# Hot-swap tray for a 3.5-inch SAS disk

**Who and why**
- Data-centre technicians change failed disks from the front aisle while the storage array runs. They need a tray that carries one disk in its bay and plugs and unplugs it by hand.

**Disk**
- 101.6 x 147 x 26.1 mm at most, 0.7 kg, 10 W. Side holes to SFF-8301, plug to SFF-8482.
- Must also take a disk moved 13.5 mm forward, with an adapter board behind it.

**Bay (existing)**
- 108.4 mm wide. The first 50 mm is 27.0 ±0.2 mm high; behind that, the bay leaves its own air gap over the disk.
- Disk seated: connector end 207.6 mm behind the mouth, centre line 0.5 mm left of the bay's, base 0.25 mm above the floor.
- Right wall: a 6 mm deep bar, 4 mm behind the mouth and 13 mm above the floor, open before and behind, to pull and push on.
- Two backplane lamps, 2.9 mm from the right wall, 17.25 and 20.75 mm above the floor. Both must show at the front right.

**Targets**
- No tools. The tray moves the disk through at least the last 4.5 mm, both ways.
- 30 N at most by hand, against 60 N at the plug.
- Deliberate release by finger, 3 to 10 N.
- Survives 30 N on its handle with the tray blocked; 200 swaps.
- Shut, at most 20 mm ahead of the mouth.
- Empty mass at most 120 g.
- Air warms by 10 K at most; at least a quarter of the face open right through.
- Shielding: contact on all four sides of the bay, disk case earthed to it, air openings at most 6 mm across.
- Plastics to UL 94 V-0, except parts under 4 g.

**Business**
- 200,000 a year. Middle-priced; cost counts, but so does a sound swap.
- We are an ordinary computer-hardware maker, with machining, sheet-metal, casting, moulding, finishing and assembly, and suppliers of wire parts, fasteners, films and electronics.

The designer's answer:

**What the bay leaves me**

The disk's base must lie 0.25 mm above the bay's floor, so a tray with a 1 mm floor would hold the plug 0.75 mm too high. Even a 0.6 mm steel floor lifts it by 0.35 mm, and 108 x 163 x 0.6 mm of steel weighs 83 g, most of the 120 g allowed. So the disk gets no floor: it hangs by its side screws between two rails, joined by a head at the front.

Beside the disk I have 2.9 mm at left and 3.9 mm at right. With 0.2 mm of play to each wall, the rails become 2.3 and 3.5 mm thick and 102.2 mm apart. Two 1 mm steel blades would weigh 2 x 26.1 x 163 x 7.85/1000 = 67 g, where solid plastic ones weigh about 30 g, and would take the tray past its limit. I mould the rails in black PC-ABS V0. Four countersunk holes in each rail give the two disk positions, 13.5 mm apart.

Moulding head and rails as one U saves screws, but the shield I want behind the head is 105.6 mm wide and can't pass between rails 102.2 mm apart. Separate rails can also be pulled across their thickness, which forms holes, grooves and pockets simply. Each rail has a corner foot, located on two spigots of the head and held by two bought 2.9 x 13 tapping screws.

**Moving the plug**

The bay's bar asks for a cam. I put a lever across the face, its pivot 10 mm from the head's right side. A claw behind the bar pulls the tray in; a heel before it pushes the tray out. The cam moves the tray 5.5 mm while the lever swings 45 degrees.

The grip is 76 mm from the pivot, and the claw works at 10.2 to 13 mm. The shield's spring may press on the roof with 48 N; at a friction of 0.3 on roof and floor that adds 29 N to the plug's 60. The hand then needs 89 x 13/76 = 15 N, plus the latch and the opening spring. A lever half as long needs 30 N before either of those, so the long one stays.

With the tray blocked, 30 N at the grip becomes 30 x 76/10.2 = 224 N at the claw. I estimate 51 MPa in the lever, too near the yield of PC-ABS, so the lever is glass-filled PBT V0. Its cam arm is 3.5 mm thick with a rim 16 mm high. The lever covers much of the face, so its front part is a hollow air duct.

The pivot is a cold-headed steel pin, 3 mm thick with a 3.4 mm step, pressed in from below until its head seats. Two close lands in the lever's bore, 20.8 mm apart over their ends, limit the tilt to 0.15/20.8, or 0.4 degrees. The open lever stops with its tail on a thickened post in the head and is then the handle.

A handle standing clear of the face would use up the 20 mm. I keep a low grip on the lever and sink a finger pocket into the head beside it. A green acetal latch slides in the lever's free end and is pinched toward the grip. Its hook overlaps the head's catch by 1.9 mm and the latch travels 3 mm. Its coil spring gives 2.3 N at rest and 4.5 N pressed. Acetal slides well on PBT and bends for the snap arm that keeps it in. A torsion spring round the pivot, 0.8 mm wire, swings the lever out: 44 N mm shut, 14 N mm open.

Something must stop the tray if it is slammed in. Ears on the head, 110.4 mm across, overlap the mouth by 1 mm a side. Latched, they stand 0.3 mm off it, so the cam doesn't pull against them.

**Shield, earth and air**

Ten watts at a 10 K rise needs 10/(1.2 x 1005 x 10) = 0.83 l/s. The shield must let that through. A plated plastic grid with 1.2 mm webs and 4.4 mm hexagons is at best (4.4/5.6)², or 62% open; steel with 0.5 mm webs reaches 80% where the pattern is full. The grid also needs springs to reach the bay, and steel can be both.

So one strip of 0.1 mm stainless 301 from a progressive die makes the vent wall with its 78 hexagons, a sprung arch of twelve bands over the head, a flange beneath and two fingers at each side. Arch and flange measure 27.8 mm over their faces, so the bay flattens the arch by 0.6 to 1.0 mm. The head's roof is only about 1.2 mm thick under it, so two posts and four struts carry the load to the floor. The side fingers are 109.7 mm over their crests and give 0.65 mm a side.

The disk's screws clamp a 0.2 mm stainless earth strip against the left rail. Its leaf presses the vent wall, and a finger through the rail touches the bay's wall.

**Bringing the lamps forward**

Lamps in the tray would need wiring and another plug. Two clear polycarbonate guides, 1.6 x 2.2 mm, need neither. They fit the thicker right rail and leave 1.9 mm behind their grooves. The lower one drops to its window ahead of the first disk screw.

**Making and building it**

At this volume every plastic piece but the labels earns an injection mould. The head is cored from front and rear, hence its 0.5 degree draft both ways. The front right corner, which must clear the lever's swing, is a separate snap-on cap with the lamp windows and a label. The two labels are die-cut polyester film.

The latch spring and latch go into the lever first, then the opening spring on to its hub. The head slides over the shut lever, its latch pressed in, and the pin goes in. The cap snaps on and the shield slides on from the rear. The earth strip goes on the left rail; the light guides are heat-staked to the right. Both rails then go on, and the four screws clamp the shield between feet and head. Labels come last.

**Against the brief**

- Disk: met. There is 102.0 mm between earth strip and right rail, and 0.8 mm before the disk in its forward position.
- Bay fit: met, 108 mm over the rails in 108.4, and 26.2 mm over head and flange in at least 26.8; arch and fingers are meant to touch. The disk's connector end lies 189.6 + 28.5 - 10.5 = 207.6 mm behind the mouth, as asked.
- Lamps: both guides reach the front right; their brightness is to be tested.
- No tools: met for the swap, which is a pinch, a swing and a pull. Fixing a disk in the tray takes a screwdriver; whether the buyer allows that is still to be asked.
- Travel: met, 5.5 mm both ways against 4.5.
- Hand force: to be tested; I estimate 22 N with the latch.
- Release: to be tested; estimated at 4 to 8 N with friction.
- 30 N on the handle: to be tested. I estimate up to 45 MPa in the head's post under the lever's tail and 35 MPa in the rail feet at a screw head's edge. PC-ABS yields at about 55 MPa, so both should hold, the post with little to spare; if it yields in the test, it must be thickened.
- 200 swaps: to be tested, above all for set in the arch.
- Ahead of the mouth: met, 10.5 + 7.6 + 0.5 = 18.6 mm against 20, with the lever latched.
- Mass: met, about 95 g against 120.
- Air: to be tested. The tightest place, inside the lever, is about a third open by estimate; the 10 K also depends on the array's fans.
- Shielding: vents met, 4.9 mm across against 6. The strip touches all four sides and the disk's case is earthed, but the attenuation is to be tested. The arch's slots are only 0.9 mm wide but about 11 mm long, which is over the 6 mm: they must be bridged or shortened, unless the buyer doesn't count them as air openings.
- Flammability: not shown yet. The PC-ABS and PBT grades must be listed as V-0 at the thinnest walls, about 1 mm. The latch isn't V-0, but weighs about 3 g; the light guides and labels are lighter still.
- Cost: not costed.

Some weak spots stay open. An empty left rail bears only about 7 N sideways at its tip, since the disk is its brace; I must ask the buyer whether empty trays need a spacer. The label cap bears only about 50 N, which is why the ears take the mouth. The finger pocket leaves about 10 mm beside the latch, enough for a fingertip only; if technicians find that too tight, the latch must move inward.

design.py (build123d, millimetres) builds the pieces and their assembly, and ends with product, the parts list, where each made piece names the folder of its shop programs. Its other words: bodies: what moves as one, the first standing still; joins: how the copies of a body hold; joints: a tree, each at 0 in the pose drawn; after: joints that move first; holds_by: the pair that keeps a setting, or hand, or load; stops: copies that meet at the end of a range; springs: their two ends; order: each copy with the way it comes from, and how far; show: about six seconds of the product at work; set: formed after fitting; part_of: the larger machine; limbs: a latch, tab or flap that bends as part of its piece; yearly: how many are made in a year; spec: the ratings, loads, sizes and flows of such a product; turn: leaves its place by turning; aside: pushed off its place meanwhile; tools: tool points with their payload.

FILE: design.py
"""Hot-swap tray for a 3.5-inch SAS disk. Pieces are built about the tray's middle plane, with the front face at y = 0."""
from math import cos, radians, sin, tan

from build123d import *


DRAFT, PLAY = 0.5, 0.2
EDGE_R, CORNER_R = 0.5, 0.8
SLOPE = tan(radians(DRAFT))
SUB = Mode.SUBTRACT

# Head
WIDTH, HEIGHT, HEAD_DEPTH = 108, 26.1, 51.5
BEZEL_WIDTH, BEZEL_HEIGHT, BEZEL_DEPTH = 109, 26.5, 8.7
EAR_SIDE, EAR_BACK, EAR_TOP = 55.2, 10.2, 9  # an ear on each side meets the bay's mouth, 108.4 wide, as the inward stop, and keeps it off the label cap
SIDE, TOP, BEZEL_SIDE, BEZEL_TOP = WIDTH / 2, HEIGHT / 2, BEZEL_WIDTH / 2, BEZEL_HEIGHT / 2
ROOM_SIDE, ROOM_TOP, ROOM_WAIST = 52.3, 10.4, 40  # the hollow where it is narrowest
BEZEL_EDGE, CUT_BACK = -42.4, 19.7
CUT_OUT = [(BEZEL_EDGE, 0), (BEZEL_EDGE, BEZEL_DEPTH), (-41.6, CUT_BACK), (10, CUT_BACK), (11.7, BEZEL_DEPTH), (11.7, 0)]
CATCH_EDGE, CATCH_Y = -41.1, (BEZEL_DEPTH, 11)  # the back wall of the finger pocket is the latch's catch
CAM_SLOT_END = 36.5  # slot in the right side for claw and heel
PIVOT, PIVOT_RECESS, RECESS_DEPTH = (44, 19), 7.8, 0.3
SNAP_X, SNAP_Y = (26.4, 38.4), (12.7, 15.7)  # windows for the label cap's barbs
BED_SIDE, BED_FRONT, BED_Z = 50.6, 34, 11.6  # bed of the EMI spring
FIELD = TOP - 0.1  # the top lies a little under its two edge strips
REST_WIDTH, REST_FRONT = 12.2, 50  # rests under the arch's rear edge
LIP_GROOVE = [(37.4, -TOP), (38.8, -11.8), (40, -11.8), (42.4, -TOP)]  # hides the edge of the EMI spring's bottom flange
SIDE_BED_X, SIDE_BED_FRONT = 53.5, 38.5  # beds of its side fingers
TAB_COUNT, TAB_PITCH, TAB_WIDTH, TAB_END, TAB_Z = 5, 16.7, 3.6, 37.3, 12
KEY = [(23.9, BED_FRONT), (27.1, BED_FRONT), (25.5, 36.2)]
POST_X, LUG_WIDTH, LUG_END, LUG_Z = 37.5, 3.6, 54.4, (10.6, 12.1)
POST_WALL, POST_FRONT, STRUT_WALL, STRUT_FRONT = 2, 32.5, 1.2, 36.5  # they carry the arch's load to the floor and back the vent wall
STOP_X, STOP_WALL = POST_X + POST_WALL / 2, 3.4  # the right post is thicker where it stops the open lever
BOSS_X, BOSS_Z, BOSS_D = 44.5, 8, 5.8  # for the rails' screws
SPIGOT_D, SPIGOT_BORE, SPIGOT_HIGH, SPIGOT_PLAY = 5, 3, 1.2, 0.1  # on the bosses; they locate vent wall and rails

# Lever
OPEN = 45  # degrees to the stop
WALL = 2
SEAM_R, SEAM_GAP = 25, 0.6  # the lever swings round the label cap
LEVER_LEFT, LEVER_STEP, LEVER_SHOULDER, LEVER_TIP = -40.4, 9.6, 19.7, 27.2
LEVER_NECK, LEVER_BACK, NECK_R = 7.5, 18.9, 1.5
LEAD_IN = (1.5, 1)  # long and deep; the lever's rear edges ride up over the bay's sill
PILLAR_X, PILLAR_FRONT, FLARE = (7.6, 9.9), 6.5, 1.5  # it hands the load from the lever's skins to the arm
GRIP, GRIP_FALL = [(-38, 0), (-35.8, -7.6), (-26.5, -7.6), (-26, 0)], 2.4
MOUTH_LEFT, MOUTH_TOP = -23.5, 11.2
SCOOP, SCOOP_R = [(-22, 20), (-19, 13.5), (-2, 13.5), (1, 20)], 4
NIB_X, NIB_END = (-34.2, -31.4), 23.5  # a rib on the lever's back is the closed stop
HUB_D, HUB_TOP = 7, 10.4
BORE_PLAY, BORE_LAND = 0.15, 2.8  # a land at each end of the bore runs close on the pin and keeps the open lever level
SKID_AT, SKID_D, SKID_TOP = (20.5, 30.5), 3.2, 10.3  # runs between the head's roof and floor and takes knocks on the open lever
PLATE, RIM_TOP, RIB_TOP, RIB_SPAN = 3.5, 8, 6.2, (15, 9.5)
RIM = [(21, 6.6), (17.9, 13), (17.9, 22.5), (22.5, 22.5), (32, 13.4), (39, 13.4)]
ARM_BACK = [(23, 35), (18, 35), (9, LEVER_BACK - 1), (9, LEVER_NECK), (20, LEVER_NECK)]
CLAW = [(9, 1.5), (13, 1.5), (13, 4), (9.6, 8)]  # from the pivot, lever shut; pulls on a 6 mm bar in the bay's wall
HEEL = [(7, -6), (12.5, -1), (13, 1), (9, 1)]  # from the pivot, lever open; pushes the tray 5.5 mm off that bar
TAIL_X = STOP_X - PIVOT[0]
TAIL = [(-2.5, 16.2), (TAIL_X, 17), (TAIL_X, 9)]  # from the pivot, lever open; stops on the right post

# Latch
PAD_TIP, PAD_TOP, PAD_END = (-42.6, -3.8), 8.5, -33
TRAVEL, LATCH_BACK, LATCH_FLOOR, LEG = 3, -38, MOUTH_LEFT - WALL, 1.6
GUIDE_Y, GUIDE_TOP, GRIP_ROOM = (1.5, 13), 9.6, (-28.5, -5.7)  # its pocket in the lever
GUIDE_PLAY, GUIDE_RELIEF = 0.12, 0.6  # a side; it runs on four ledges and touches nothing between them
HOOK_TIP, HOOK_Y, HOOK_LAND, HOOK_TOP = -43.3, CATCH_Y[1] + 0.5, 0.8, 4.5  # it overlaps the catch by 1.9 mm and passes it by 0.5 mm
BARB_X, BARB, SNAP_ARM, SNAP_ARM_Y = -30.5, 1.1, 1.1, LEVER_BACK - WALL - PLAY

COIL_D, COIL_WIRE, COIL_TURNS, COIL_FREE = 5, 0.5, 8, 15.5
COIL_Y, COIL_FITTED = sum(GUIDE_Y) / 2, LATCH_FLOOR - LATCH_BACK
PEG_D, PEG_LENGTH = 3.6, 3.5

# Opening spring, wound up by WIND_PRELOAD degrees when the lever is shut
WIRE, WIND_R, WIND_PITCH = 0.8, 4.2, 0.9
WIND_ANGLE, WIND_PRELOAD = 3.5 * 360, 65
LEVER_LEG, HEAD_LEG = 10, 14
WIND_Z, WIND_HEIGHT = RIB_TOP + WIRE / 2, WIND_PITCH * WIND_ANGLE / 360
SEAT_Y, SEAT_Z = PIVOT[1] + WIND_R + WIRE / 2, 7.5  # the end of a rib under the head's roof seats the upper leg

# Label cap and labels
CAP_WALL, TONGUE_Z, TONGUE_BARB = 1.8, (9.3, 10.55), 0.7
CAP_TAB_X, CAP_TAB_END = (42, 50), 10.5  # tabs that centre its right end in the head
LAMP_X, LAMP_TOP = (49.2, 52.6), 11.5
LAMP_PLAY = 0.5  # round the light guides' tips
FRONT_LABEL_X, FRONT_LABEL, FRONT_LABEL_R = 40.3, (14.4, 17), 0.5
TOP_LABEL_AT, TOP_LABEL, LABEL_R = (2.2, 27), (57.4, 12.4), 2
FILM, LABEL_ROOM = 0.1, 0.6

# EMI spring: turned-in lip, bottom flange, vent wall, arch and front edge, along the strip's centre line
EMI_T, EMI_R, CREST_R = 0.1, 0.6, 3
EMI_SIDE, EMI_TIP_SIDE, EMI_SHOULDER = 49.7, 48, (38.2, 40)
EMI_WALL_Y, EMI_LOW, EMI_FOOT = HEAD_DEPTH + EMI_T / 2, -TOP - EMI_T / 2, BED_Z + EMI_T / 2
EMI_PATH = [(39.6, EMI_LOW + 1), (42, EMI_LOW), (EMI_WALL_Y, EMI_LOW), (EMI_WALL_Y, 13), (44.7, 14.8), (37.7, EMI_FOOT), (35.6, EMI_FOOT)]
EMI_RADII = [EMI_R, EMI_R, EMI_R, CREST_R, EMI_R]
EMI_PRELOAD = 4  # degrees by which arch, flange and fingers bear on the head
EMI_WALL_SIDE, EMI_WALL_TOP = 52.8, 12.2
SIDE_FINGER = [(EMI_WALL_SIDE, EMI_WALL_Y), (53.9, EMI_WALL_Y), (54.85, 45.5), (SIDE_BED_X + EMI_T / 2, 39.3)]  # two a side close the gap to the bay's walls
SIDE_FINGER_Z, SIDE_FINGER_RADII = (2.5, 10.5), [0.8, CREST_R]
SLOT_COUNT, SLOT_PITCH, SLOT_WIDTH, SLOT_Y = 11, 8.4, 0.9, (39.7, 50.3)
KEY_NOTCH = (23.7, 31.4)

# Rails: the inner faces and holes take a 3.5-inch disk to SFF-8301 (101.6 wide, 6-32 UNC), in either of two places
RAIL_END, RAIL_GAP, LEFT_RAIL = 215, 102.2, 2.3
INNER = {-1: LEFT_RAIL - SIDE, 1: LEFT_RAIL - SIDE + RAIL_GAP}
DISK_BASE = 0.25 - TOP  # the rails slide on the bay's floor, and the disk clears it
HOLE_FIRST, HOLE_PITCH, HOLE_SHIFT, HOLE_Z, HOLE_D = 74.5, 101.6, 13.5, DISK_BASE + 6.35, 3.8
DISK_HOLES = [(HOLE_FIRST + shift + k * HOLE_PITCH, HOLE_Z) for k in (0, 1) for shift in (0, HOLE_SHIFT)]
SINK_D, SINK_ANGLE, SINK_GRIP = 7.2, 100, 2  # flat-head screws 6-32 x 3/16 enter the disk by 2.6 to 2.8 mm
TIP_LENGTH, TIP_FALL, TIP_LEAD = 8, 1.5, 1
FOOT_FRONT, FOOT_BACK, FOOT_END, FOOT_R = HEAD_DEPTH + EMI_T, 56.8, 23.8, 1.5
WEB_BACK, WEB_END, WEB_Z, FLANGE_Z = 54.2, 40.8, (-10.4, 9), 11
AIR_SLOT_END, AIR_SLOT = 49, 5.2  # in the web, between the screws
LEFT_POCKETS, RIGHT_POCKET, POCKET_DEPTH = [(140, 160, 7, 11), (207, 211, -4, 9)], (205, 209, -5, 2), 0.8
LEFT_WINDOW, RIGHT_WINDOW, WINDOW_R = (149, 170, -8.5, 0.5), (140, 160, -7.5, -0.5), 0.6
MIDDLE_HOLE = (128, HOLE_Z)
RIGHT_CORING, CORING_Z = [(94, 123), (163, 171), (195, 203)], (-11, 0.5)

# Light guides, from the backplane's lamps to the label cap
LIGHT_X, LIGHT_HIGH, LIGHT_Z, LIGHT_LOW_Z, LIGHT_R = (INNER[1], 52.1), 2.2, 7.7, 4.2, 6
GROOVE, LIGHT_TIP = LIGHT_HIGH + PLAY, 0.3
LIGHT_SWING, LIGHT_SLOT = 12, 2.4  # the guides pass a slot in the foot at this slant and swing into their grooves
UPPER_LIGHT = [(RECESS_DEPTH, LIGHT_Z), (RAIL_END, LIGHT_Z)]
LOWER_LIGHT = [(RECESS_DEPTH, -LIGHT_Z), (61, -LIGHT_Z), (77, LIGHT_LOW_Z), (RAIL_END, LIGHT_LOW_Z)]
STUD_Y, STUD_D, STUD_LENGTH = (105, 150, 195), 1.5, 1
STAKE_D, STAKE_HIGH, STAKE_ROOM = 2.8, 0.7, 4.2  # the studs are heat-staked outside the rail
STUD_MOULDED = STUD_LENGTH + STAKE_HIGH * (STAKE_D / STUD_D) ** 2
CHANNEL_PLAY, CHANNEL_WALL, CHANNEL_FRONT = 0.15, 1.5, 11.5  # channels in the head lead the tips to the cap
CHANNEL_X, CHANNEL_Z = LIGHT_X[0] - CHANNEL_PLAY, [LIGHT_Z + k * (LIGHT_HIGH / 2 + CHANNEL_PLAY) for k in (-1, 1)]

# Earth strip: a rail screw holds its front, its finger hooks behind the rail, two pegs locate it and the disk's screws clamp it
EARTH_T, EARTH_R, EARTH_HOLE = 0.2, 1.6, 4.2
EARTH_X, EARTH_END, EARTH_Z = INNER[-1] + EARTH_T / 2, 196, (-11.8, 2.8)
EARTH_NECK, EARTH_NECK_Z = (68, 73), (-10.2, -4.2)
EARTH_BLADE = [(EARTH_NECK[0], EARTH_NECK_Z[0]), (EARTH_NECK[1], EARTH_Z[0]), (EARTH_END, EARTH_Z[0]),
               (EARTH_END, EARTH_Z[1]), (EARTH_NECK[1], EARTH_Z[1]), (EARTH_NECK[0], EARTH_NECK_Z[1])]
SQUARE, SQUARES = 4, [(HOLE_FIRST + HOLE_SHIFT / 2 + k * HOLE_PITCH, HOLE_Z) for k in (0, 1)]
PEG_HIGH = 0.15
LEAF_ROOT = 1 - WEB_END  # the leaf's bend begins past the edge of the rail's web
LEAF_CREST, LEAF_TIP = (-POST_X, 51.25), (-35.5, 52.2)  # the leaf presses the vent wall on to the head's left post
LEAF_PRELOAD, FINGER_PRELOAD = 5, 4  # degrees by which they are bent further than they sit
TONGUE_Y = WEB_BACK + EARTH_T / 2
EARTH_PATH = [(EARTH_X, EARTH_END), (EARTH_X, TONGUE_Y), (LEAF_ROOT, TONGUE_Y - (LEAF_ROOT - EARTH_X) * SLOPE), LEAF_CREST, LEAF_TIP]
LEDGE_X, LEDGE_END = -52.8, 145  # the finger's tip slides on this ledge outside the rail
FINGER_PATH = [(EARTH_X, 172), (EARTH_X, 168), (-SIDE - 1.35, 157), (LEDGE_X - EARTH_T / 2, LEDGE_END + 2)]  # it stands out further than the tray's side play
EARTH_WINDOW = (LEDGE_END, *LEFT_WINDOW[1:])
FINGER_WIDTH, FINGER_Z = 5, sum(LEFT_WINDOW[2:]) / 2

# Openings in the EMI spring's wall: a honeycomb, 4.9 across its corners, and holes for lugs and light guides
VENT, VENT_R, VENT_PITCH, VENT_ROWS = 4.4, 0.6, 4.9, (14, 15, 20, 15, 14)
VENTS = [((k - (count - 1) / 2) * VENT_PITCH, (row - 2) * VENT_PITCH * cos(radians(30))) for row, count in enumerate(VENT_ROWS) for k in range(count)]
WALL_HOLES = [(x - LUG_WIDTH / 2 - PLAY, x + LUG_WIDTH / 2 + PLAY, LUG_Z[0] - PLAY, LUG_Z[1] + PLAY) for x in (-POST_X, POST_X)]
WALL_HOLES += [(LIGHT_X[0] - PLAY, LIGHT_X[1] + PLAY, z - LIGHT_HIGH / 2 - PLAY, z + LIGHT_HIGH / 2 + PLAY) for z in (-LIGHT_Z, LIGHT_Z)]

# Pivot pin: pressed in from below to its head, with a knurl on its step; the hollow end shows on top
PIN_D, PIN_CHAMFER, PIN_HOLLOW, PIN_END = 3, 0.25, (1.8, 2.5), FIELD - RECESS_DEPTH
PIN_STEP_D, PIN_STEP_Z, PIN_TIGHT = 3.4, (-7, -6.4), 0.05
PIN_HEAD, PIN_SHOULDER, PIN_KNURL = (4.8, 0.9), 1 - TOP, 1.4

# Bought: pan-head tapping screws
SCREW_D, SCREW_LENGTH, SCREW_HEAD, SCREW_PILOT, SCREW_CLEAR = 2.9, 13, (5.5, 2.4), 2.2, 3.4
SCREWS = [(x, z) for x in (-BOSS_X, BOSS_X) for z in (-BOSS_Z, BOSS_Z)]
SCREW_SEAT = WEB_BACK - (INNER[1] - BOSS_X - SCREW_HEAD[0] / 2) * SLOPE


def across(y):
    return Plane.XZ.offset(-y)


def along(x):
    return Plane.YZ.offset(x)


def patch(u0, u1, v0, v1, r=0, mode=Mode.ADD):
    """A rectangle given by its edges."""
    with Locations(((u0 + u1) / 2, (v0 + v1) / 2)):
        size = abs(u1 - u0), abs(v1 - v0)
        return RectangleRounded(*size, r, mode=mode) if r else Rectangle(*size, mode=mode)


def outline(points, radii=(), mode=Mode.ADD):
    """A polygon; radii are (corner, radius) pairs."""
    with BuildSketch(mode=Mode.PRIVATE) as shape:
        twice_area = sum(a[0] * b[1] - a[1] * b[0] for a, b in zip(points, points[1:] + points[:1]))
        Polygon(*(points if twice_area > 0 else points[::-1]), align=None)
        for corner, r in radii:
            fillet(shape.vertices().sort_by_distance((*corner, 0))[0], r)
    add(shape.sketch, mode=mode)


def band(points, radius, width, mode=Mode.ADD):
    """A strip of even width along a line with round bends."""
    with BuildSketch(mode=Mode.PRIVATE) as shape:
        with BuildLine():
            FilletPolyline(*points, radius=radius) if len(points) > 2 else Line(*points)
        trace(line_width=width)
    add(shape.sketch, mode=mode)


def drafted(sketch, amount, angle=DRAFT, mode=Mode.ADD):
    """Extrudes the sketch just drawn so that it narrows by the draft angle, or widens if that is negative."""
    plane = sketch.workplanes[0]
    for solid in extrude(amount=amount, mode=Mode.PRIVATE).solids():
        sides = [face for face in solid.faces() if abs(face.normal_at().dot(plane.z_dir)) < 0.5]
        add(solid.draft(sides, plane, angle if amount > 0 else -angle), mode=mode)


def from_pivot(points, opened=0):
    """Points of the cam, given with the lever opened so far, as they lie when it is shut."""
    c, s = cos(radians(opened)), sin(radians(opened))
    return [(PIVOT[0] + x * c + y * s, PIVOT[1] - x * s + y * c) for x, y in points]


def head_ribs():
    """The ribs inside the head, by the y where they begin: their sections at the waist."""
    posts = [(x - POST_WALL / 2, x + POST_WALL / 2, -TOP, TOP) for x in (-POST_X, POST_X)]
    struts = [(p.position.X - STRUT_WALL / 2, p.position.X + STRUT_WALL / 2, -TOP, TOP) for p in GridLocations(TAB_PITCH, 0, TAB_COUNT - 1, 1).local_locations]
    (low, high), lip = CHANNEL_Z, CHANNEL_X - CHANNEL_WALL
    stop = [(STOP_X - STOP_WALL, STOP_X, -low, low)] + [(POST_X, SIDE, k * (low - WALL), k * low) for k in (-1, 1)]  # two shelves tie it to the side wall
    channel = [(CHANNEL_X, SIDE, low - CHANNEL_WALL, low), (lip, SIDE, high, TOP), (lip, CHANNEL_X, LIGHT_Z, TOP)]
    channels = [(x0, x1, k * z0, k * z1) for x0, x1, z0, z1 in channel for k in (-1, 1)]
    return {STRUT_FRONT: struts, POST_FRONT: posts + stop, SEAT_Y: [(*posts[1][:2], SEAT_Z, TOP)], CHANNEL_FRONT: channels}


def head_hollows():
    """The hollows of the head that open to the front and to the rear."""
    ribs = head_ribs()
    with BuildPart() as front:
        with BuildSketch(across(ROOM_WAIST)) as section:
            patch(CATCH_EDGE, ROOM_SIDE, -ROOM_TOP, ROOM_TOP)
            for k in (-1, 1):  # air ways over and under the catch, in line with the left bosses
                patch(-BOSS_X - BOSS_D / 2 - PLAY, CATCH_EDGE, k * (BOSS_Z - BOSS_D / 2 - PLAY), k * ROOM_TOP)
        drafted(section, ROOM_WAIST, -DRAFT)
        for start, sections in ribs.items():
            with BuildSketch(across(ROOM_WAIST)) as section:
                for rib in sections:
                    patch(*rib)
            drafted(section, ROOM_WAIST - start, mode=SUB)
        with BuildSketch(across(CATCH_Y[0])) as section:  # finger pocket
            grown = (ROOM_WAIST - CATCH_Y[0]) * SLOPE
            patch(-ROOM_SIDE - grown, CATCH_EDGE, -ROOM_TOP - grown, ROOM_TOP + grown)
            fillet(section.vertices().group_by(Axis.X)[0], CORNER_R)
        drafted(section, CATCH_Y[0], -DRAFT)
        with BuildSketch(across(CAM_SLOT_END)) as section:
            patch(ROOM_SIDE - 1, EAR_SIDE, -PLATE / 2 - 2 * PLAY, PLATE / 2 + 2 * PLAY)
        drafted(section, CAM_SLOT_END, -DRAFT)
    with BuildPart() as rear:
        with BuildSketch(across(ROOM_WAIST)) as section:
            patch(-ROOM_SIDE, ROOM_SIDE, -ROOM_TOP, ROOM_TOP, CORNER_R)
            for rib in sum(ribs.values(), []):
                patch(*rib, mode=SUB)
            for x, z in SCREWS:
                patch(x - BOSS_D / 2, x + BOSS_D / 2, z, 2 * z, mode=SUB)
            with Locations(*SCREWS):
                Circle(BOSS_D / 2, mode=SUB)
                Circle(SCREW_PILOT / 2)
        drafted(section, ROOM_WAIST - HEAD_DEPTH, -DRAFT)
        with BuildSketch(across(ROOM_WAIST)) as section:  # room for the hook behind the catch
            patch(-ROOM_SIDE, CATCH_EDGE + PLAY, -ROOM_TOP, ROOM_TOP)
            fillet(section.vertices().group_by(Axis.X)[0], CORNER_R)
        drafted(section, ROOM_WAIST - CATCH_Y[1])
        with BuildSketch(across(BED_FRONT)) as section:  # windows under the tabs
            with GridLocations(TAB_PITCH, 0, TAB_COUNT, 1):
                patch(-TAB_WIDTH / 2 - 0.1, TAB_WIDTH / 2 + 0.1, ROOM_TOP - PLAY, TAB_Z)
        drafted(section, BED_FRONT - HEAD_DEPTH, -DRAFT)
        with BuildSketch(across(SIDE_BED_FRONT)) as section:  # beds of the side fingers
            with GridLocations(SIDE_BED_X + SIDE + 1, sum(SIDE_FINGER_Z), 2, 2):
                Rectangle(SIDE + 1 - SIDE_BED_X, SIDE_FINGER_Z[1] - SIDE_FINGER_Z[0] + 2 * PLAY)
        drafted(section, SIDE_BED_FRONT - HEAD_DEPTH, -DRAFT)
    return front.part, rear.part

def make_head():
    with BuildPart() as head:
        with BuildSketch(across(BEZEL_DEPTH - 1)):
            edge = SIDE - TOP * SLOPE
            outline([(SIDE, 0), (edge, TOP), (-edge, TOP), (-SIDE, 0), (-edge, -TOP), (edge, -TOP)])
        extrude(amount=BEZEL_DEPTH - 1 - HEAD_DEPTH)
        with BuildSketch() as section:
            patch(-BEZEL_SIDE, BEZEL_EDGE + 1, 0, BEZEL_DEPTH)
            fillet(section.vertices().sort_by_distance((-BEZEL_SIDE, 0, 0))[0], EDGE_R)
        drafted(section, BEZEL_TOP)
        with BuildSketch() as section:  # ears
            patch(-EAR_SIDE, EAR_SIDE, BEZEL_DEPTH - 1, EAR_BACK)
        drafted(section, EAR_TOP)
        mirror(about=Plane.XY)
        with BuildSketch(Plane.YZ):  # the step down from the edge strips, and room for the EMI spring's lip and bends
            patch(BEZEL_DEPTH, BED_FRONT, FIELD, TOP)
            outline(LIP_GROOVE)
            for k in (-1, 1):
                outline([(HEAD_DEPTH, k * TOP), (HEAD_DEPTH - EMI_R, k * TOP), (HEAD_DEPTH, k * (TOP - EMI_R))])
        extrude(amount=BED_SIDE, both=True, mode=SUB)
        with BuildSketch():
            patch(BEZEL_EDGE, EAR_SIDE, -1, BEZEL_DEPTH)
        extrude(amount=BEZEL_HEIGHT, both=True, mode=SUB)
        with BuildSketch(Plane.XY.offset(BEZEL_TOP), Plane.XY.offset(-ROOM_TOP)):  # for the lever's plates and the cap's barbs
            outline(CUT_OUT, [(CUT_OUT[2], 6.5), (CUT_OUT[3], 1.5)])
            patch(*SNAP_X, *SNAP_Y)
        extrude(amount=ROOM_TOP - BEZEL_TOP, mode=SUB)
        with BuildSketch(Plane.XY.offset(BED_Z)):
            half = [(EMI_TIP_SIDE + 0.4, BED_FRONT), (EMI_TIP_SIDE + 0.4, TAB_END), (BED_SIDE, EMI_SHOULDER[1] - 0.5), (BED_SIDE, HEAD_DEPTH)]
            outline(half + [(-x, y) for x, y in half[::-1]])
            with GridLocations(TAB_PITCH, 0, TAB_COUNT, 1):
                patch(-TAB_WIDTH / 2, TAB_WIDTH / 2, BED_FRONT, TAB_END, mode=SUB)
            with GridLocations(TAB_PITCH, 0, TAB_COUNT + 1, 1):
                patch(-REST_WIDTH / 2, REST_WIDTH / 2, REST_FRONT, HEAD_DEPTH, mode=SUB)
            outline(KEY, mode=SUB)
        extrude(amount=WALL, mode=SUB)
        with BuildSketch(Plane.XY.offset(FIELD - RECESS_DEPTH)):
            with Locations(PIVOT):
                Circle(PIVOT_RECESS / 2)
            patch(EMI_TIP_SIDE, BED_SIDE, BED_FRONT, EMI_SHOULDER[1])
            patch(-EMI_TIP_SIDE, -BED_SIDE, BED_FRONT, EMI_SHOULDER[1])
        extrude(amount=WALL, mode=SUB)
        with BuildSketch(Plane.XY.offset(FIELD)):
            with Locations(TOP_LABEL_AT):
                RectangleRounded(TOP_LABEL[0] + LABEL_ROOM, TOP_LABEL[1] + LABEL_ROOM, LABEL_R + LABEL_ROOM / 2)
        extrude(amount=-2 * FILM, mode=SUB)
        add(list(head_hollows()), mode=SUB)
        with BuildSketch(across(HEAD_DEPTH)):  # lugs that take the rails' feet first
            with GridLocations(2 * POST_X, 0, 2, 1):
                patch(-LUG_WIDTH / 2, LUG_WIDTH / 2, *LUG_Z)
        extrude(amount=HEAD_DEPTH - LUG_END)
        with BuildSketch(across(HEAD_DEPTH)) as section, Locations(*SCREWS):
            Circle(SPIGOT_D / 2)
            Circle(SPIGOT_BORE / 2, mode=SUB)
        drafted(section, -SPIGOT_HIGH, 4 * DRAFT)
        with Locations(Plane((*PIVOT, TOP))):
            Hole((PIN_D - PIN_TIGHT) / 2, TOP)
        with Locations(Plane((*PIVOT, -TOP), z_dir=(0, 0, -1))):
            CounterBoreHole((PIN_STEP_D - PIN_TIGHT) / 2, PIN_HEAD[0] / 2 + PLAY, PIN_SHOULDER + TOP, TOP)
    return head.part


def lever_hollows():
    """The air duct, the latch's pocket and the window for its barb."""
    with BuildPart() as duct:
        with BuildSketch(across(-1)) as section:
            patch(MOUTH_LEFT, LEVER_TIP, -MOUTH_TOP, MOUTH_TOP, CORNER_R)
        drafted(section, -1 - LEVER_BACK - 1)
        with BuildSketch():
            patch(LEVER_STEP, SIDE, LEVER_NECK + NECK_R, HEAD_DEPTH)
            with Locations(PIVOT):
                Circle(SEAM_R + WALL)
        extrude(amount=BEZEL_TOP, both=True, mode=SUB)
        with BuildSketch(across(PILLAR_FRONT)) as section:  # the pillar flares into the skins
            flank = [(FLARE, -BEZEL_TOP), (FLARE, -MOUTH_TOP), (0, FLARE - MOUTH_TOP), (0, MOUTH_TOP - FLARE), (FLARE, MOUTH_TOP), (FLARE, BEZEL_TOP)]
            outline([(PILLAR_X[0] - u, z) for u, z in flank] + [(PILLAR_X[1] + u, z) for u, z in flank[::-1]])
        drafted(section, PILLAR_FRONT - LEVER_BACK - 1, -DRAFT, mode=SUB)
        with BuildSketch():
            patch(LEVER_STEP, SIDE, LEVER_NECK, HEAD_DEPTH)
        extrude(amount=PLATE / 2, both=True, mode=SUB)
    with BuildPart() as pocket:
        with BuildSketch(along(LATCH_FLOOR)) as section:
            patch(GUIDE_Y[0], LEVER_BACK - WALL, -MOUTH_TOP, MOUTH_TOP)
            patch(GUIDE_Y[0] - GUIDE_RELIEF, COIL_Y, -GUIDE_TOP, GUIDE_TOP)
            for z in (-1, 1):
                patch(GUIDE_Y[1], GUIDE_Y[1] + LEG, z * GUIDE_TOP, z * BEZEL_TOP, mode=SUB)
        drafted(section, HOOK_TIP - LATCH_FLOOR, -DRAFT)
        with BuildSketch(along(GRIP_ROOM[0])) as section:
            patch(GRIP_ROOM[1], GUIDE_Y[0], -GUIDE_TOP, GUIDE_TOP)
        drafted(section, HOOK_TIP - GRIP_ROOM[0], -DRAFT)
        with Locations(along(LATCH_FLOOR) * Pos(COIL_Y, 0, -PEG_LENGTH / 2)):
            Cone(PEG_D / 2 - 0.3, PEG_D / 2, PEG_LENGTH, mode=SUB)
    with BuildPart() as window:
        with BuildSketch(across(SNAP_ARM_Y)):
            patch(BARB_X, LATCH_FLOOR, -HOOK_TOP - 0.3, HOOK_TOP + 0.3)
        extrude(amount=-WALL - 1)
    return duct.part, pocket.part, window.part


def lever_bore():
    """It tapers between its two lands, so that one core pin forms both."""
    low, high = ((d + BORE_PLAY) / 2 for d in (PIN_STEP_D, PIN_D))
    land = HUB_TOP - BORE_LAND
    with BuildPart() as bore:
        with BuildSketch(across(PIVOT[1])), Locations((PIVOT[0], 0)):
            outline([(0, -HUB_TOP), (low, -HUB_TOP), (low, -land), (high, land), (high, HUB_TOP), (0, HUB_TOP)])
        revolve(axis=Axis((*PIVOT, 0), (0, 0, 1)))
    return bore.part


def make_lever():
    with BuildPart() as lever:
        with BuildSketch() as section:
            back = [(LEVER_STEP, LEVER_NECK), (LEVER_STEP, LEVER_BACK), (LEVER_LEFT, LEVER_BACK)]
            corners = [(GRIP[0], 1.5), (GRIP[1], EDGE_R), (GRIP[2], EDGE_R), (GRIP[3], 2.4), (back[0], NECK_R), (back[1], 1.5), (back[2], 6)]
            outline([(LEVER_LEFT, 0), *GRIP, (LEVER_TIP, 0), (LEVER_TIP, BEZEL_DEPTH - SEAM_GAP), (LEVER_SHOULDER, BEZEL_DEPTH - SEAM_GAP), (LEVER_SHOULDER, LEVER_NECK), *back], corners)
            patch(*NIB_X, LEVER_BACK - 1, CUT_BACK + ROOM_TOP * SLOPE)
            with Locations(PIVOT):
                Circle(SEAM_R, mode=SUB)
        drafted(section, BEZEL_TOP)
        with BuildSketch(Plane.XY.offset(BEZEL_TOP)):
            outline(SCOOP, [(SCOOP[1], SCOOP_R), (SCOOP[2], SCOOP_R)])
        extrude(amount=-2 * WALL, mode=SUB)
        with BuildSketch() as section:  # this lug enters the head and keeps the shut lever level
            patch(NIB_X[0] + PLAY, NIB_X[1] - PLAY, LEVER_BACK, NIB_END)
        drafted(section, HUB_TOP)
        with BuildSketch(Plane.YZ):  # the grip's slope, the step down to the head's top, the lead-ins of rear edge and lug
            outline([(-0.4, BEZEL_TOP), (GRIP[1][1], BEZEL_TOP - GRIP_FALL), (GRIP[1][1], BEZEL_TOP)])
            patch(BEZEL_DEPTH - SEAM_GAP, NIB_END, TOP, BEZEL_TOP)
            run, fall = LEAD_IN
            outline([(LEVER_BACK - run, TOP), (LEVER_BACK + run, TOP), (LEVER_BACK + run, TOP - 2 * fall)])
            outline([(NIB_END - 3, HUB_TOP), (NIB_END, HUB_TOP), (NIB_END, HUB_TOP - 1.6)])
        extrude(amount=SIDE, both=True, mode=SUB)
        with BuildSketch():  # arm and cam
            cam = from_pivot(HEEL, OPEN) + from_pivot(CLAW) + from_pivot(TAIL, OPEN)
            outline(RIM[1:-1] + cam + ARM_BACK)
        extrude(amount=PLATE / 2)
        with BuildSketch() as section:  # the rim stiffens the arm and seats the opening spring
            band(RIM, [SEAM_R + WALL / 2, 2, 2, 2], WALL)
        drafted(section, RIM_TOP, 2 * DRAFT)
        with BuildSketch() as section:  # ribs tie the hub to the rim and carry the spring's coil
            with Locations(PIVOT):
                Rectangle(RIB_SPAN[0], LEG, rotation=45)
                Rectangle(RIB_SPAN[1], LEG, rotation=-45)
        drafted(section, RIB_TOP, 2 * DRAFT)
        with BuildSketch() as section, Locations(SKID_AT):
            Circle(SKID_D / 2)
        drafted(section, SKID_TOP, 2 * DRAFT)
        with BuildSketch() as section, Locations(PIVOT):
            Circle(HUB_D / 2)
        drafted(section, HUB_TOP, 2 * DRAFT)
        mirror(about=Plane.XY)
        add([lever_bore(), *lever_hollows()], mode=SUB)
    return lever.part


def make_latch():
    (front, back), end = GUIDE_Y, LATCH_FLOOR - TRAVEL
    with BuildPart() as latch:
        with BuildSketch() as section:  # the slider follows the pocket's draft
            flank = [(x, (LATCH_FLOOR - x + GUIDE_TOP) * SLOPE - GUIDE_PLAY) for x in (LEVER_LEFT, end)]
            outline([(x, front - out) for x, out in flank] + [(x, back + out) for x, out in flank[::-1]])
            patch(LATCH_BACK, LATCH_FLOOR, front + LEG, back - LEG, CORNER_R, mode=SUB)
        drafted(section, MOUTH_TOP - PLAY)
        with BuildSketch() as section:  # finger pad
            x, y = PAD_TIP
            waist = (LEVER_LEFT, y + 3)
            outline([PAD_TIP, (PAD_END, y), (PAD_END, y + WALL), (LATCH_BACK, y + WALL), (LATCH_BACK, front + 1), (LEVER_LEFT, front + 1), waist, (x, y + 0.7)], [(waist, 4)])
        drafted(section, PAD_TOP)
        with BuildSketch() as section:  # hook with its ramp, and the snap arm that keeps the latch in the lever
            arm = SNAP_ARM_Y
            hook = [(LEVER_LEFT, arm), (HOOK_TIP, HOOK_Y + HOOK_LAND), (HOOK_TIP, HOOK_Y), (LATCH_BACK - 1, HOOK_Y), (LATCH_BACK - 1, arm - SNAP_ARM)]
            outline(hook + [(end, arm - SNAP_ARM), (end, arm), (BARB_X + 0.5, arm + BARB), (BARB_X, arm + BARB), (BARB_X, arm)], [(hook[4], CORNER_R)])
        drafted(section, HOOK_TOP)
        mirror(about=Plane.XY)
        with Locations(along(LATCH_BACK - PLAY) * Pos(COIL_Y, 0, PEG_LENGTH / 2)):
            Cone(PEG_D / 2, PEG_D / 2 - 0.3, PEG_LENGTH)
    return latch.part


def cap_hollow():
    """The inside of the label cap, open to the left."""
    with BuildPart() as hollow:
        with BuildSketch(along(BEZEL_SIDE - CAP_WALL)) as section:
            patch(CAP_WALL, BEZEL_DEPTH - CAP_WALL, CAP_WALL + PLAY - BEZEL_TOP, BEZEL_TOP - CAP_WALL - PLAY)
            patch(CAP_WALL, PIVOT[1], -TONGUE_Z[0], TONGUE_Z[0])
        drafted(section, -35, -DRAFT)
    return hollow.part


def make_label_cap():
    with BuildPart() as cap:
        with BuildSketch() as section:
            patch(PIVOT[0], BEZEL_SIDE, 0, BEZEL_DEPTH)
            with Locations(PIVOT):
                Circle(SEAM_R - SEAM_GAP)
            patch(0, BEZEL_SIDE, 0, BEZEL_DEPTH, mode=Mode.INTERSECT)
            fillet(section.vertices().sort_by_distance((BEZEL_SIDE, 0, 0))[0], EDGE_R)
        drafted(section, BEZEL_TOP)
        with BuildSketch(along(SNAP_X[0] + PLAY / 2)):  # snap tongue; the barb's slanted face draws the cap on to the head
            low, high = TONGUE_Z
            catch, tip = SNAP_Y[0] - 0.05, SNAP_Y[1] - PLAY
            outline([(BEZEL_DEPTH - 1, low), (tip, low), (tip, high), (catch + 0.9, high + TONGUE_BARB), (catch + PLAY, high + TONGUE_BARB), (catch, high), (BEZEL_DEPTH - 1, high)])
        extrude(amount=SNAP_X[1] - SNAP_X[0] - PLAY)
        with BuildSketch(Plane.XY.offset(low)):
            patch(*CAP_TAB_X, BEZEL_DEPTH - 1, CAP_TAB_END)
        extrude(amount=high - low)
        mirror(about=Plane.XY)
        add(cap_hollow(), mode=SUB)
        with BuildSketch(across(RECESS_DEPTH)):
            with Locations((FRONT_LABEL_X, 0)):
                Rectangle(FRONT_LABEL[0] + LABEL_ROOM, FRONT_LABEL[1] + LABEL_ROOM)
            patch(*LAMP_X, -LAMP_TOP, LAMP_TOP)
        extrude(amount=1, mode=SUB)
        with BuildSketch(across(0)):
            with GridLocations(0, 2 * LIGHT_Z, 1, 2):
                patch(LIGHT_X[0] - LAMP_PLAY, LIGHT_X[1] + LAMP_PLAY, -LIGHT_HIGH / 2 - LAMP_PLAY, LIGHT_HIGH / 2 + LAMP_PLAY)
        extrude(amount=-CAP_WALL - 1, mode=SUB)
    return cap.part


def foot_openings(side):
    """The air way, the notch for the head's lug, the screw holes and the spigots' seats in a rail's foot."""
    screws = [(x, z) for x, z in SCREWS if x * side > 0]
    with BuildPart() as openings:
        with BuildSketch(across(FOOT_FRONT)):
            patch(side * WEB_END, side * (FOOT_END - 1), *WEB_Z, CORNER_R)
            patch(side * AIR_SLOT_END, side * FOOT_END, -AIR_SLOT / 2, AIR_SLOT / 2, 2 * CORNER_R)
            patch(side * POST_X - LUG_WIDTH / 2 - PLAY, side * POST_X + LUG_WIDTH / 2 + PLAY, LUG_Z[0] - PLAY, TOP + 1)
            with Locations(*screws):
                Circle(SCREW_CLEAR / 2)
            if side > 0:  # slots for the light guides
                with GridLocations(0, 2 * LIGHT_Z, 1, 2):
                    patch(LIGHT_X[1] - LIGHT_SLOT, LIGHT_X[1], -GROOVE / 2, GROOVE / 2)
        extrude(amount=FOOT_FRONT - LUG_END - PLAY)
        with BuildSketch(across(FOOT_FRONT)), Locations(*screws):
            Circle((SPIGOT_D + SPIGOT_PLAY) / 2)
        extrude(amount=-SPIGOT_HIGH)
    return openings.part


def rail(side):
    """What both rails share: the blade, its screw holes and the foot. side is -1 at left and 1 at right."""
    outer, inner = side * SIDE, INNER[side]
    with BuildPart() as blade:
        with BuildSketch(along(outer)) as section:
            half = [(HEAD_DEPTH - 1, TOP), (RAIL_END - TIP_LENGTH, TOP), (RAIL_END, TOP - TIP_FALL)]
            outline(half + [(y, -z) for y, z in half[::-1]])
        drafted(section, inner - outer)
        with BuildSketch(along(outer)) as section:
            patch(HEAD_DEPTH - 1, FOOT_BACK, -TOP, TOP)
        drafted(section, side * FOOT_END - outer)
        fillet(blade.faces().sort_by(Axis.X)[0 if side > 0 else -1].edges().sort_by(Axis.Y)[-1], FOOT_R)
        split(bisect_by=across(FOOT_FRONT), keep=Keep.BOTTOM)
        with BuildSketch(along(inner)) as section:  # the foot is a channel that hides the screw heads
            patch(WEB_BACK, FOOT_BACK + 1, -FLANGE_Z, FLANGE_Z, CORNER_R)
        drafted(section, side * FOOT_END - inner, -DRAFT, mode=SUB)
        add(foot_openings(side), mode=SUB)
        with BuildSketch():  # lead-in to the bay
            outline([(outer, RAIL_END - TIP_LENGTH), (outer, RAIL_END), (outer - side * TIP_LEAD, RAIL_END)])
        extrude(amount=TOP, both=True, mode=SUB)
        with BuildSketch(along(outer)), Locations(*DISK_HOLES):
            Circle(SINK_D / 2)
        extrude(amount=inner + side * SINK_GRIP - outer, mode=SUB)
        with Locations(*[Plane((inner + side * SINK_GRIP, y, z), z_dir=(side, 0, 0)) for y, z in DISK_HOLES]):
            CounterSinkHole(HOLE_D / 2, SINK_D / 2, SINK_GRIP, SINK_ANGLE)
    return blade.part


def make_left_rail():
    with BuildPart() as left:
        add(rail(-1))
        with BuildSketch(along(-SIDE)), Locations((0, FINGER_Z)):  # ledge for the earth finger
            patch(LEDGE_END, LEFT_WINDOW[0] + 1, -FINGER_WIDTH / 2 - 2 * PLAY, FINGER_WIDTH / 2 + 2 * PLAY, WINDOW_R)
        extrude(amount=LEDGE_X + SIDE, mode=SUB)
        with BuildSketch(along(INNER[-1])):
            for pocket in LEFT_POCKETS:
                patch(*pocket, WINDOW_R)
        extrude(amount=-POCKET_DEPTH, mode=SUB)
        with BuildSketch(along(INNER[-1])):
            patch(*LEFT_WINDOW, WINDOW_R)
        extrude(amount=-LEFT_RAIL, mode=SUB)
        with BuildSketch(along(INNER[-1])), Locations(*SQUARES):  # pegs for the earth strip
            Rectangle(SQUARE - PLAY, SQUARE - PLAY)
        extrude(amount=PEG_HIGH)
    return left.part

def make_right_rail():
    with BuildPart() as right:
        add(rail(1))
        with BuildSketch(along(LIGHT_X[1])):  # grooves of the light guides
            for path in (UPPER_LIGHT, LOWER_LIGHT):
                band(path, LIGHT_R, GROOVE)
        extrude(amount=INNER[1] - LIGHT_X[1], mode=SUB)
        with BuildSketch(along(INNER[1])):
            patch(*RIGHT_POCKET, WINDOW_R)
        extrude(amount=POCKET_DEPTH, mode=SUB)
        with BuildSketch(along(SIDE)):
            for pocket in RIGHT_CORING:
                patch(*pocket, *CORING_Z, 2 * CORNER_R)
        extrude(amount=INNER[1] + LEFT_RAIL - SIDE, mode=SUB)
        with BuildSketch(along(SIDE)):  # room for the staked heads of the light guides
            with Locations(*[(y, (LIGHT_Z + LIGHT_LOW_Z) / 2) for y in STUD_Y]):
                SlotCenterToCenter(LIGHT_Z - LIGHT_LOW_Z, STAKE_ROOM, rotation=90)
        extrude(amount=LIGHT_X[1] + STUD_LENGTH - SIDE, mode=SUB)
        with BuildSketch(along(SIDE)):
            patch(*RIGHT_WINDOW, WINDOW_R)
            with Locations(MIDDLE_HOLE):
                Circle(HOLE_D / 2)
            with Locations(*[(y, z) for y in STUD_Y for z in (LIGHT_Z, LIGHT_LOW_Z)]):
                Circle((STUD_D + PLAY) / 2)
        extrude(amount=INNER[1] - SIDE, mode=SUB)
    return right.part


def make_light_guide(path, staked=True):
    studs = [(y, path[-1][1]) for y in STUD_Y]
    with BuildPart() as guide:
        with BuildSketch(along(LIGHT_X[1])) as section:
            band(path, LIGHT_R, LIGHT_HIGH)
        drafted(section, LIGHT_X[0] - LIGHT_X[1], 2 * DRAFT)
        chamfer(guide.faces().sort_by(Axis.Y)[0].edges(), LIGHT_TIP)
        with BuildSketch(along(LIGHT_X[1])), Locations(*studs):
            Circle(STUD_D / 2)
        extrude(amount=STUD_LENGTH if staked else STUD_MOULDED)
        if staked:
            with BuildSketch(along(LIGHT_X[1] + STUD_LENGTH)), Locations(*studs):
                Circle(STAKE_D / 2)
            extrude(amount=STAKE_HIGH)
    return guide.part


def make_upper_light_guide():
    return make_light_guide(UPPER_LIGHT)


def make_lower_light_guide():
    return make_light_guide(LOWER_LIGHT)


def make_emi_spring():
    with BuildPart() as spring:
        with BuildSketch(Plane.XY.offset(SIDE_FINGER_Z[0])):  # side fingers
            band(SIDE_FINGER, [r + EMI_T / 2 for r in SIDE_FINGER_RADII], EMI_T)
            mirror(about=Plane.YZ)
        extrude(amount=SIDE_FINGER_Z[1] - SIDE_FINGER_Z[0])
        mirror(about=Plane.XY)
        with BuildSketch(across(HEAD_DEPTH)):
            Rectangle(2 * EMI_WALL_SIDE, 2 * EMI_WALL_TOP)
        extrude(amount=-EMI_T)
        with BuildSketch(Plane.YZ):
            band(EMI_PATH, [r + EMI_T / 2 for r in EMI_RADII], EMI_T)
        extrude(amount=EMI_SIDE, both=True)
        with BuildSketch():
            with Locations((0, sum(SLOT_Y) / 2)), GridLocations(SLOT_PITCH, 0, SLOT_COUNT, 1):
                SlotOverall(SLOT_Y[1] - SLOT_Y[0], SLOT_WIDTH, rotation=90)
            patch(*KEY_NOTCH, BED_FRONT, TAB_END)
            for side in (-1, 1):
                outline([(side * x, y) for x, y in [(EMI_TIP_SIDE, BED_FRONT), (EMI_TIP_SIDE, EMI_SHOULDER[0]), (EMI_SIDE, EMI_SHOULDER[1]), (EMI_SIDE, BED_FRONT)]])
        extrude(amount=HEIGHT, mode=SUB)
        with BuildSketch(mode=Mode.PRIVATE) as vent:
            RegularPolygon(VENT / 2, 6, major_radius=False, rotation=30)
            fillet(vent.vertices(), VENT_R)
        with BuildSketch(across(EMI_WALL_Y)):  # the vent wall
            with Locations(*VENTS):
                add(vent.sketch)
            with Locations(*SCREWS):
                Circle((SPIGOT_D + SPIGOT_PLAY) / 2)
            for hole in WALL_HOLES:
                patch(*hole, PLAY)
        extrude(amount=EMI_T, both=True, mode=SUB)
    return spring.part


def make_earth_strip():
    with BuildPart() as strip:
        with BuildSketch(Plane.XY.offset(EARTH_NECK_Z[0])):
            band(EARTH_PATH, EARTH_R + EARTH_T / 2, EARTH_T)
        extrude(amount=EARTH_NECK_Z[1] - EARTH_NECK_Z[0])
        with BuildSketch(along(EARTH_X)):
            outline(EARTH_BLADE)
        extrude(amount=EARTH_T / 2, both=True)
        with BuildSketch(along(EARTH_X)):
            patch(*EARTH_WINDOW, WINDOW_R)
            with Locations(*DISK_HOLES):
                Circle(EARTH_HOLE / 2)
            with Locations(*SQUARES):
                Rectangle(SQUARE, SQUARE)
        extrude(amount=EARTH_T, both=True, mode=SUB)
        with BuildSketch(Plane.XY.offset(FINGER_Z)):  # reaches through the rail to the bay's wall
            band(FINGER_PATH, EARTH_R + EARTH_T / 2, EARTH_T)
        extrude(amount=FINGER_WIDTH / 2, both=True)
        with Locations(across(WEB_BACK) * Pos(*SCREWS[0])):
            Cylinder(SCREW_CLEAR / 2, WALL, mode=SUB)
    return strip.part


def make_label(size, r):
    with BuildPart() as label:
        with BuildSketch():
            RectangleRounded(*size, r)
        extrude(amount=FILM)
    return label.part


def make_top_label():
    return make_label(TOP_LABEL, LABEL_R)


def make_front_label():
    return make_label(FRONT_LABEL, FRONT_LABEL_R)


def make_latch_spring():
    with BuildPart() as spring:
        with BuildSketch():
            Circle(COIL_D / 2)
            Circle(COIL_D / 2 - COIL_WIRE, mode=SUB)
        extrude(amount=COIL_FITTED)
    return spring.part


def make_opening_spring():
    with BuildPart() as spring:
        with BuildLine() as wire:
            coil = Helix(WIND_PITCH, WIND_HEIGHT, WIND_R)
            Line(coil @ 0 - Vector(0, LEVER_LEG, 0), coil @ 0)
            Line(coil @ 1, coil @ 1 + Vector(0, HEAD_LEG, 0).rotate(Axis.Z, WIND_ANGLE))
        with BuildSketch(Plane((WIND_R, -LEVER_LEG, 0), z_dir=(0, 1, 0))):
            Circle(WIRE / 2)
        sweep(path=wire.line, transition=Transition.TRANSFORMED)
    return spring.part


def pin_profile():
    """Radius and height round the pivot pin, from the head to the hollow end."""
    r, step_r, head_r, hollow_r = PIN_D / 2, PIN_STEP_D / 2, PIN_HEAD[0] / 2, PIN_HOLLOW[0] / 2
    bottom, floor = PIN_SHOULDER - PIN_HEAD[1], PIN_END - PIN_HOLLOW[1]
    return [(0, bottom), (head_r - PIN_CHAMFER, bottom), (head_r, bottom + PIN_CHAMFER), (head_r, PIN_SHOULDER), (step_r, PIN_SHOULDER), (step_r, PIN_STEP_Z[0]),
            (r, PIN_STEP_Z[1]), (r, PIN_END - PIN_CHAMFER), (r - PIN_CHAMFER, PIN_END), (hollow_r, PIN_END), (hollow_r, floor), (0, floor - PIN_CHAMFER)]


def make_pivot_pin():
    with BuildPart() as pin:
        with BuildSketch(Plane.XZ):
            outline(pin_profile())
        revolve()
    return pin.part


def make_screw():
    with BuildPart() as screw:
        with BuildSketch(Plane.XZ):
            r, (head_d, high) = SCREW_D / 2, SCREW_HEAD
            outline([(0, -SCREW_LENGTH), (0.3, -SCREW_LENGTH), (r, 2.3 - SCREW_LENGTH), (r, 0), (head_d / 2, 0), (head_d / 2, high), (0, high)], [((head_d / 2, high), 1.2)])
        revolve()
        with BuildSketch(Plane.XY.offset(high)):
            Rectangle(SCREW_D, 0.6)
            Rectangle(0.6, SCREW_D)
        extrude(amount=-1.5, mode=SUB)
    return screw.part


if __name__ == "__main__":
    middle = Pos(Z=BEZEL_TOP)
    screw = make_screw()
    assembly = Compound(children=[
        middle * make_head(),  # Head-1
        middle * make_left_rail(),  # Left rail-1
        middle * make_right_rail(),  # Right rail-1
        middle * make_label_cap(),  # Label cap-1
        middle * make_lever(),  # Lever-1
        middle * make_latch(),  # Latch-1
        middle * Pos(LATCH_BACK, COIL_Y) * Rot(Y=90) * make_latch_spring(),  # Latch spring-1
        middle * Pos(*PIVOT, WIND_Z) * Rot(Z=-90) * make_opening_spring(),  # Opening spring-1
        middle * Pos(*PIVOT) * make_pivot_pin(),  # Pivot pin-1
        middle * make_emi_spring(),  # EMI spring-1
        middle * make_earth_strip(),  # Earth strip-1
        middle * make_upper_light_guide(),  # Upper light guide-1
        middle * make_lower_light_guide(),  # Lower light guide-1
        middle * Pos(*TOP_LABEL_AT, FIELD - 2 * FILM) * make_top_label(),  # Top label-1
        middle * Pos(FRONT_LABEL_X, RECESS_DEPTH) * Rot(X=90) * make_front_label(),  # Front label-1
        *[middle * Pos(x, SCREW_SEAT + EARTH_T * (k == 0), z) * Rot(X=-90) * screw for k, (x, z) in enumerate(SCREWS)],  # Rail screw
    ])

BLACK = {"material": "PC-ABS V0", "finish": "#202124 plastic"}
SPRING = {"material": "stainless spring steel 301", "finish": "stainless steel", "flexible": True}
product = {
    "name": "3.5-inch SAS drive tray",
    "yearly": 200000,
    "pieces": {
        "Head": {"folder": "head", **BLACK},
        "Left rail": {"folder": "left_rail", **BLACK},
        "Right rail": {"folder": "right_rail", **BLACK},
        "Label cap": {"folder": "label_cap", **BLACK},
        "Lever": {"folder": "lever", **BLACK, "material": "PBT-GF30 V0"},
        "Latch": {"folder": "latch", "material": "acetal (POM)", "finish": "#7fa845 plastic"},
        "Latch spring": {"folder": "latch_spring", "material": "stainless steel 304", "finish": "stainless steel"},
        "Opening spring": {"folder": "opening_spring", **SPRING},
        "EMI spring": {"folder": "emi_spring", **SPRING},
        "Earth strip": {"folder": "earth_strip", **SPRING},
        "Upper light guide": {"folder": "upper_light_guide", "material": "PC", "finish": "clear", "set": True},
        "Lower light guide": {"folder": "lower_light_guide", "material": "PC", "finish": "clear", "set": True},
        "Top label": {"folder": "top_label", "material": "PET", "finish": "white plastic"},
        "Front label": {"folder": "front_label", "material": "PET", "finish": "#4a4c50 plastic"},
        "Pivot pin": {"folder": "pivot_pin", "material": "cold-heading steel C10C", "finish": "blackened steel"},
        "Rail screw": {"bought": "TAPPING 2.9x13"},
    },
    "bodies": {"frame": ["Head-1"], "lever": ["Lever-1"], "latch": ["Latch-1"]},
    "joins": [
        ["Pivot pin-1", "Head-1", "press"],
        ["Label cap-1", "Head-1", "snap"],
        ["Upper light guide-1", "Right rail-1", "stake"],
        ["Lower light guide-1", "Right rail-1", "stake"],
        ["Top label-1", "Head-1", "glue"],
        ["Front label-1", "Label cap-1", "glue"],
    ],
    "joints": [
        {"name": "lever", "type": "hinge", "on": "frame", "moves": "lever", "at": [*PIVOT, BEZEL_TOP], "axis": [0, 0, 1], "range": [0, OPEN], "after": {"latch": TRAVEL}, "holds_by": ["Latch-1", "Head-1"]},
        {"name": "latch", "type": "slide", "on": "lever", "moves": "latch", "at": [LATCH_BACK, COIL_Y, BEZEL_TOP], "axis": [1, 0, 0], "range": [0, TRAVEL]},
    ],
    "stops": [
        {"joint": "lever", "at": 0, "between": ["Lever-1", "Head-1"]},
        {"joint": "lever", "at": OPEN, "between": ["Lever-1", "Head-1"]},
        {"joint": "latch", "at": 0, "between": ["snap arm", "Lever-1"]},
        {"joint": "latch", "at": TRAVEL, "between": ["Latch-1", "Lever-1"]},
    ],
    "limbs": [{"name": "snap arm", "of": "Latch-1", "box": [[LATCH_BACK + 0.5, GUIDE_Y[1] + 1.5, -PAD_TOP], [LATCH_FLOOR, LEVER_BACK, PAD_TOP]],
               "at": [LATCH_BACK, SNAP_ARM_Y - SNAP_ARM / 2, 0], "axis": [0, 0, -1], "range": [0, 9]}],
    "springs": [
        {"copy": "Latch spring-1", "from": ["latch", [LATCH_BACK, COIL_Y, BEZEL_TOP]], "to": ["lever", [LATCH_FLOOR, COIL_Y, BEZEL_TOP]]},
        {"copy": "Opening spring-1", "from": ["lever", [PIVOT[0] - LEVER_LEG, PIVOT[1] - WIND_R, BEZEL_TOP + WIND_Z]], "to": ["frame", [PIVOT[0] - HEAD_LEG, PIVOT[1] + WIND_R, BEZEL_TOP + WIND_Z + WIND_HEIGHT]]},
    ],
    "order": [
        {"put": ["Lever-1"]},
        {"put": ["Latch spring-1"], "from": [-1, 0, 0], "travel": 20},
        {"put": ["Latch-1"], "from": [-1, 0, 0], "travel": 20},
        {"put": ["Opening spring-1"], "from": [0, 0, 1], "travel": 15},
        {"put": ["Head-1"], "from": [0, 1, 0], "travel": 50, "aside": {"Latch-1": [TRAVEL, 0, 0], "snap arm": [TRAVEL, 0, 0]}},
        {"put": ["Pivot pin-1"], "from": [0, 0, -1], "travel": 30},
        {"put": ["Label cap-1"], "path": [[7.5, -8, 0], [0, -15, 0]]},
        {"put": ["EMI spring-1"], "path": [[0, 13.5, 0], [0, 0, TOP - BED_Z + PLAY], [0, 12, 0]]},
        {"group": "left", "steps": [{"put": ["Left rail-1"]}, {"put": ["Earth strip-1"], "path": [[0, 2.5, 0], [35, 0, 0]]}]},
        {"put": ["@left"], "from": [0, 1, 0], "travel": 15},
        {"group": "right", "steps": [{"put": ["Right rail-1"]}, {"put": ["Upper light guide-1", "Lower light guide-1"], "turn": {"at": [LIGHT_X[1], FOOT_FRONT, 0], "axis": [0, 0, 1], "angle": LIGHT_SWING},
                                                                "path": [[-60 * tan(radians(LIGHT_SWING)), 60, 0], [-35, 0, 0]]}]},
        {"put": ["@right"], "from": [0, 1, 0], "travel": 60},
        {"put": [f"Rail screw-{k + 1}" for k in range(len(SCREWS))], "from": [0, 1, 0], "travel": 15},
        {"put": ["Top label-1"], "from": [0, 0, 1], "travel": 5},
        {"put": ["Front label-1"], "from": [0, -1, 0], "travel": 5},
    ],
    "show": [
        {"move": {"latch": TRAVEL}, "seconds": 0.8},
        {"move": {"lever": OPEN}, "seconds": 1.5},
        {"move": {"latch": 0}, "seconds": 0.6},
        {"move": {"lever": 6}, "seconds": 1.5},
        {"move": {"latch": TRAVEL}, "seconds": 0.4},
        {"move": {"lever": 0}, "seconds": 0.6},
        {"move": {"latch": 0}, "seconds": 0.4},
    ],
    "part_of": "disk array",
    "spec": {
        "size": [112.5, RAIL_END - GRIP[1][1], 28],  # over claw, earth finger and arch
        "grams": 95,
        "mates": [["Left rail-1", "drive 3.5 bay"]],
        "swap": {"pull": [0, -1, 0], "grip": "Lever-1", "release": "latch", "tools": False},
        "air": {"in": [0, -1, 0], "watts": 10, "rise": 10},  # the disk's heat, carried off by the array's fans
        "loads": [{"joint": "lever", "newtons": 30}],
    },
}
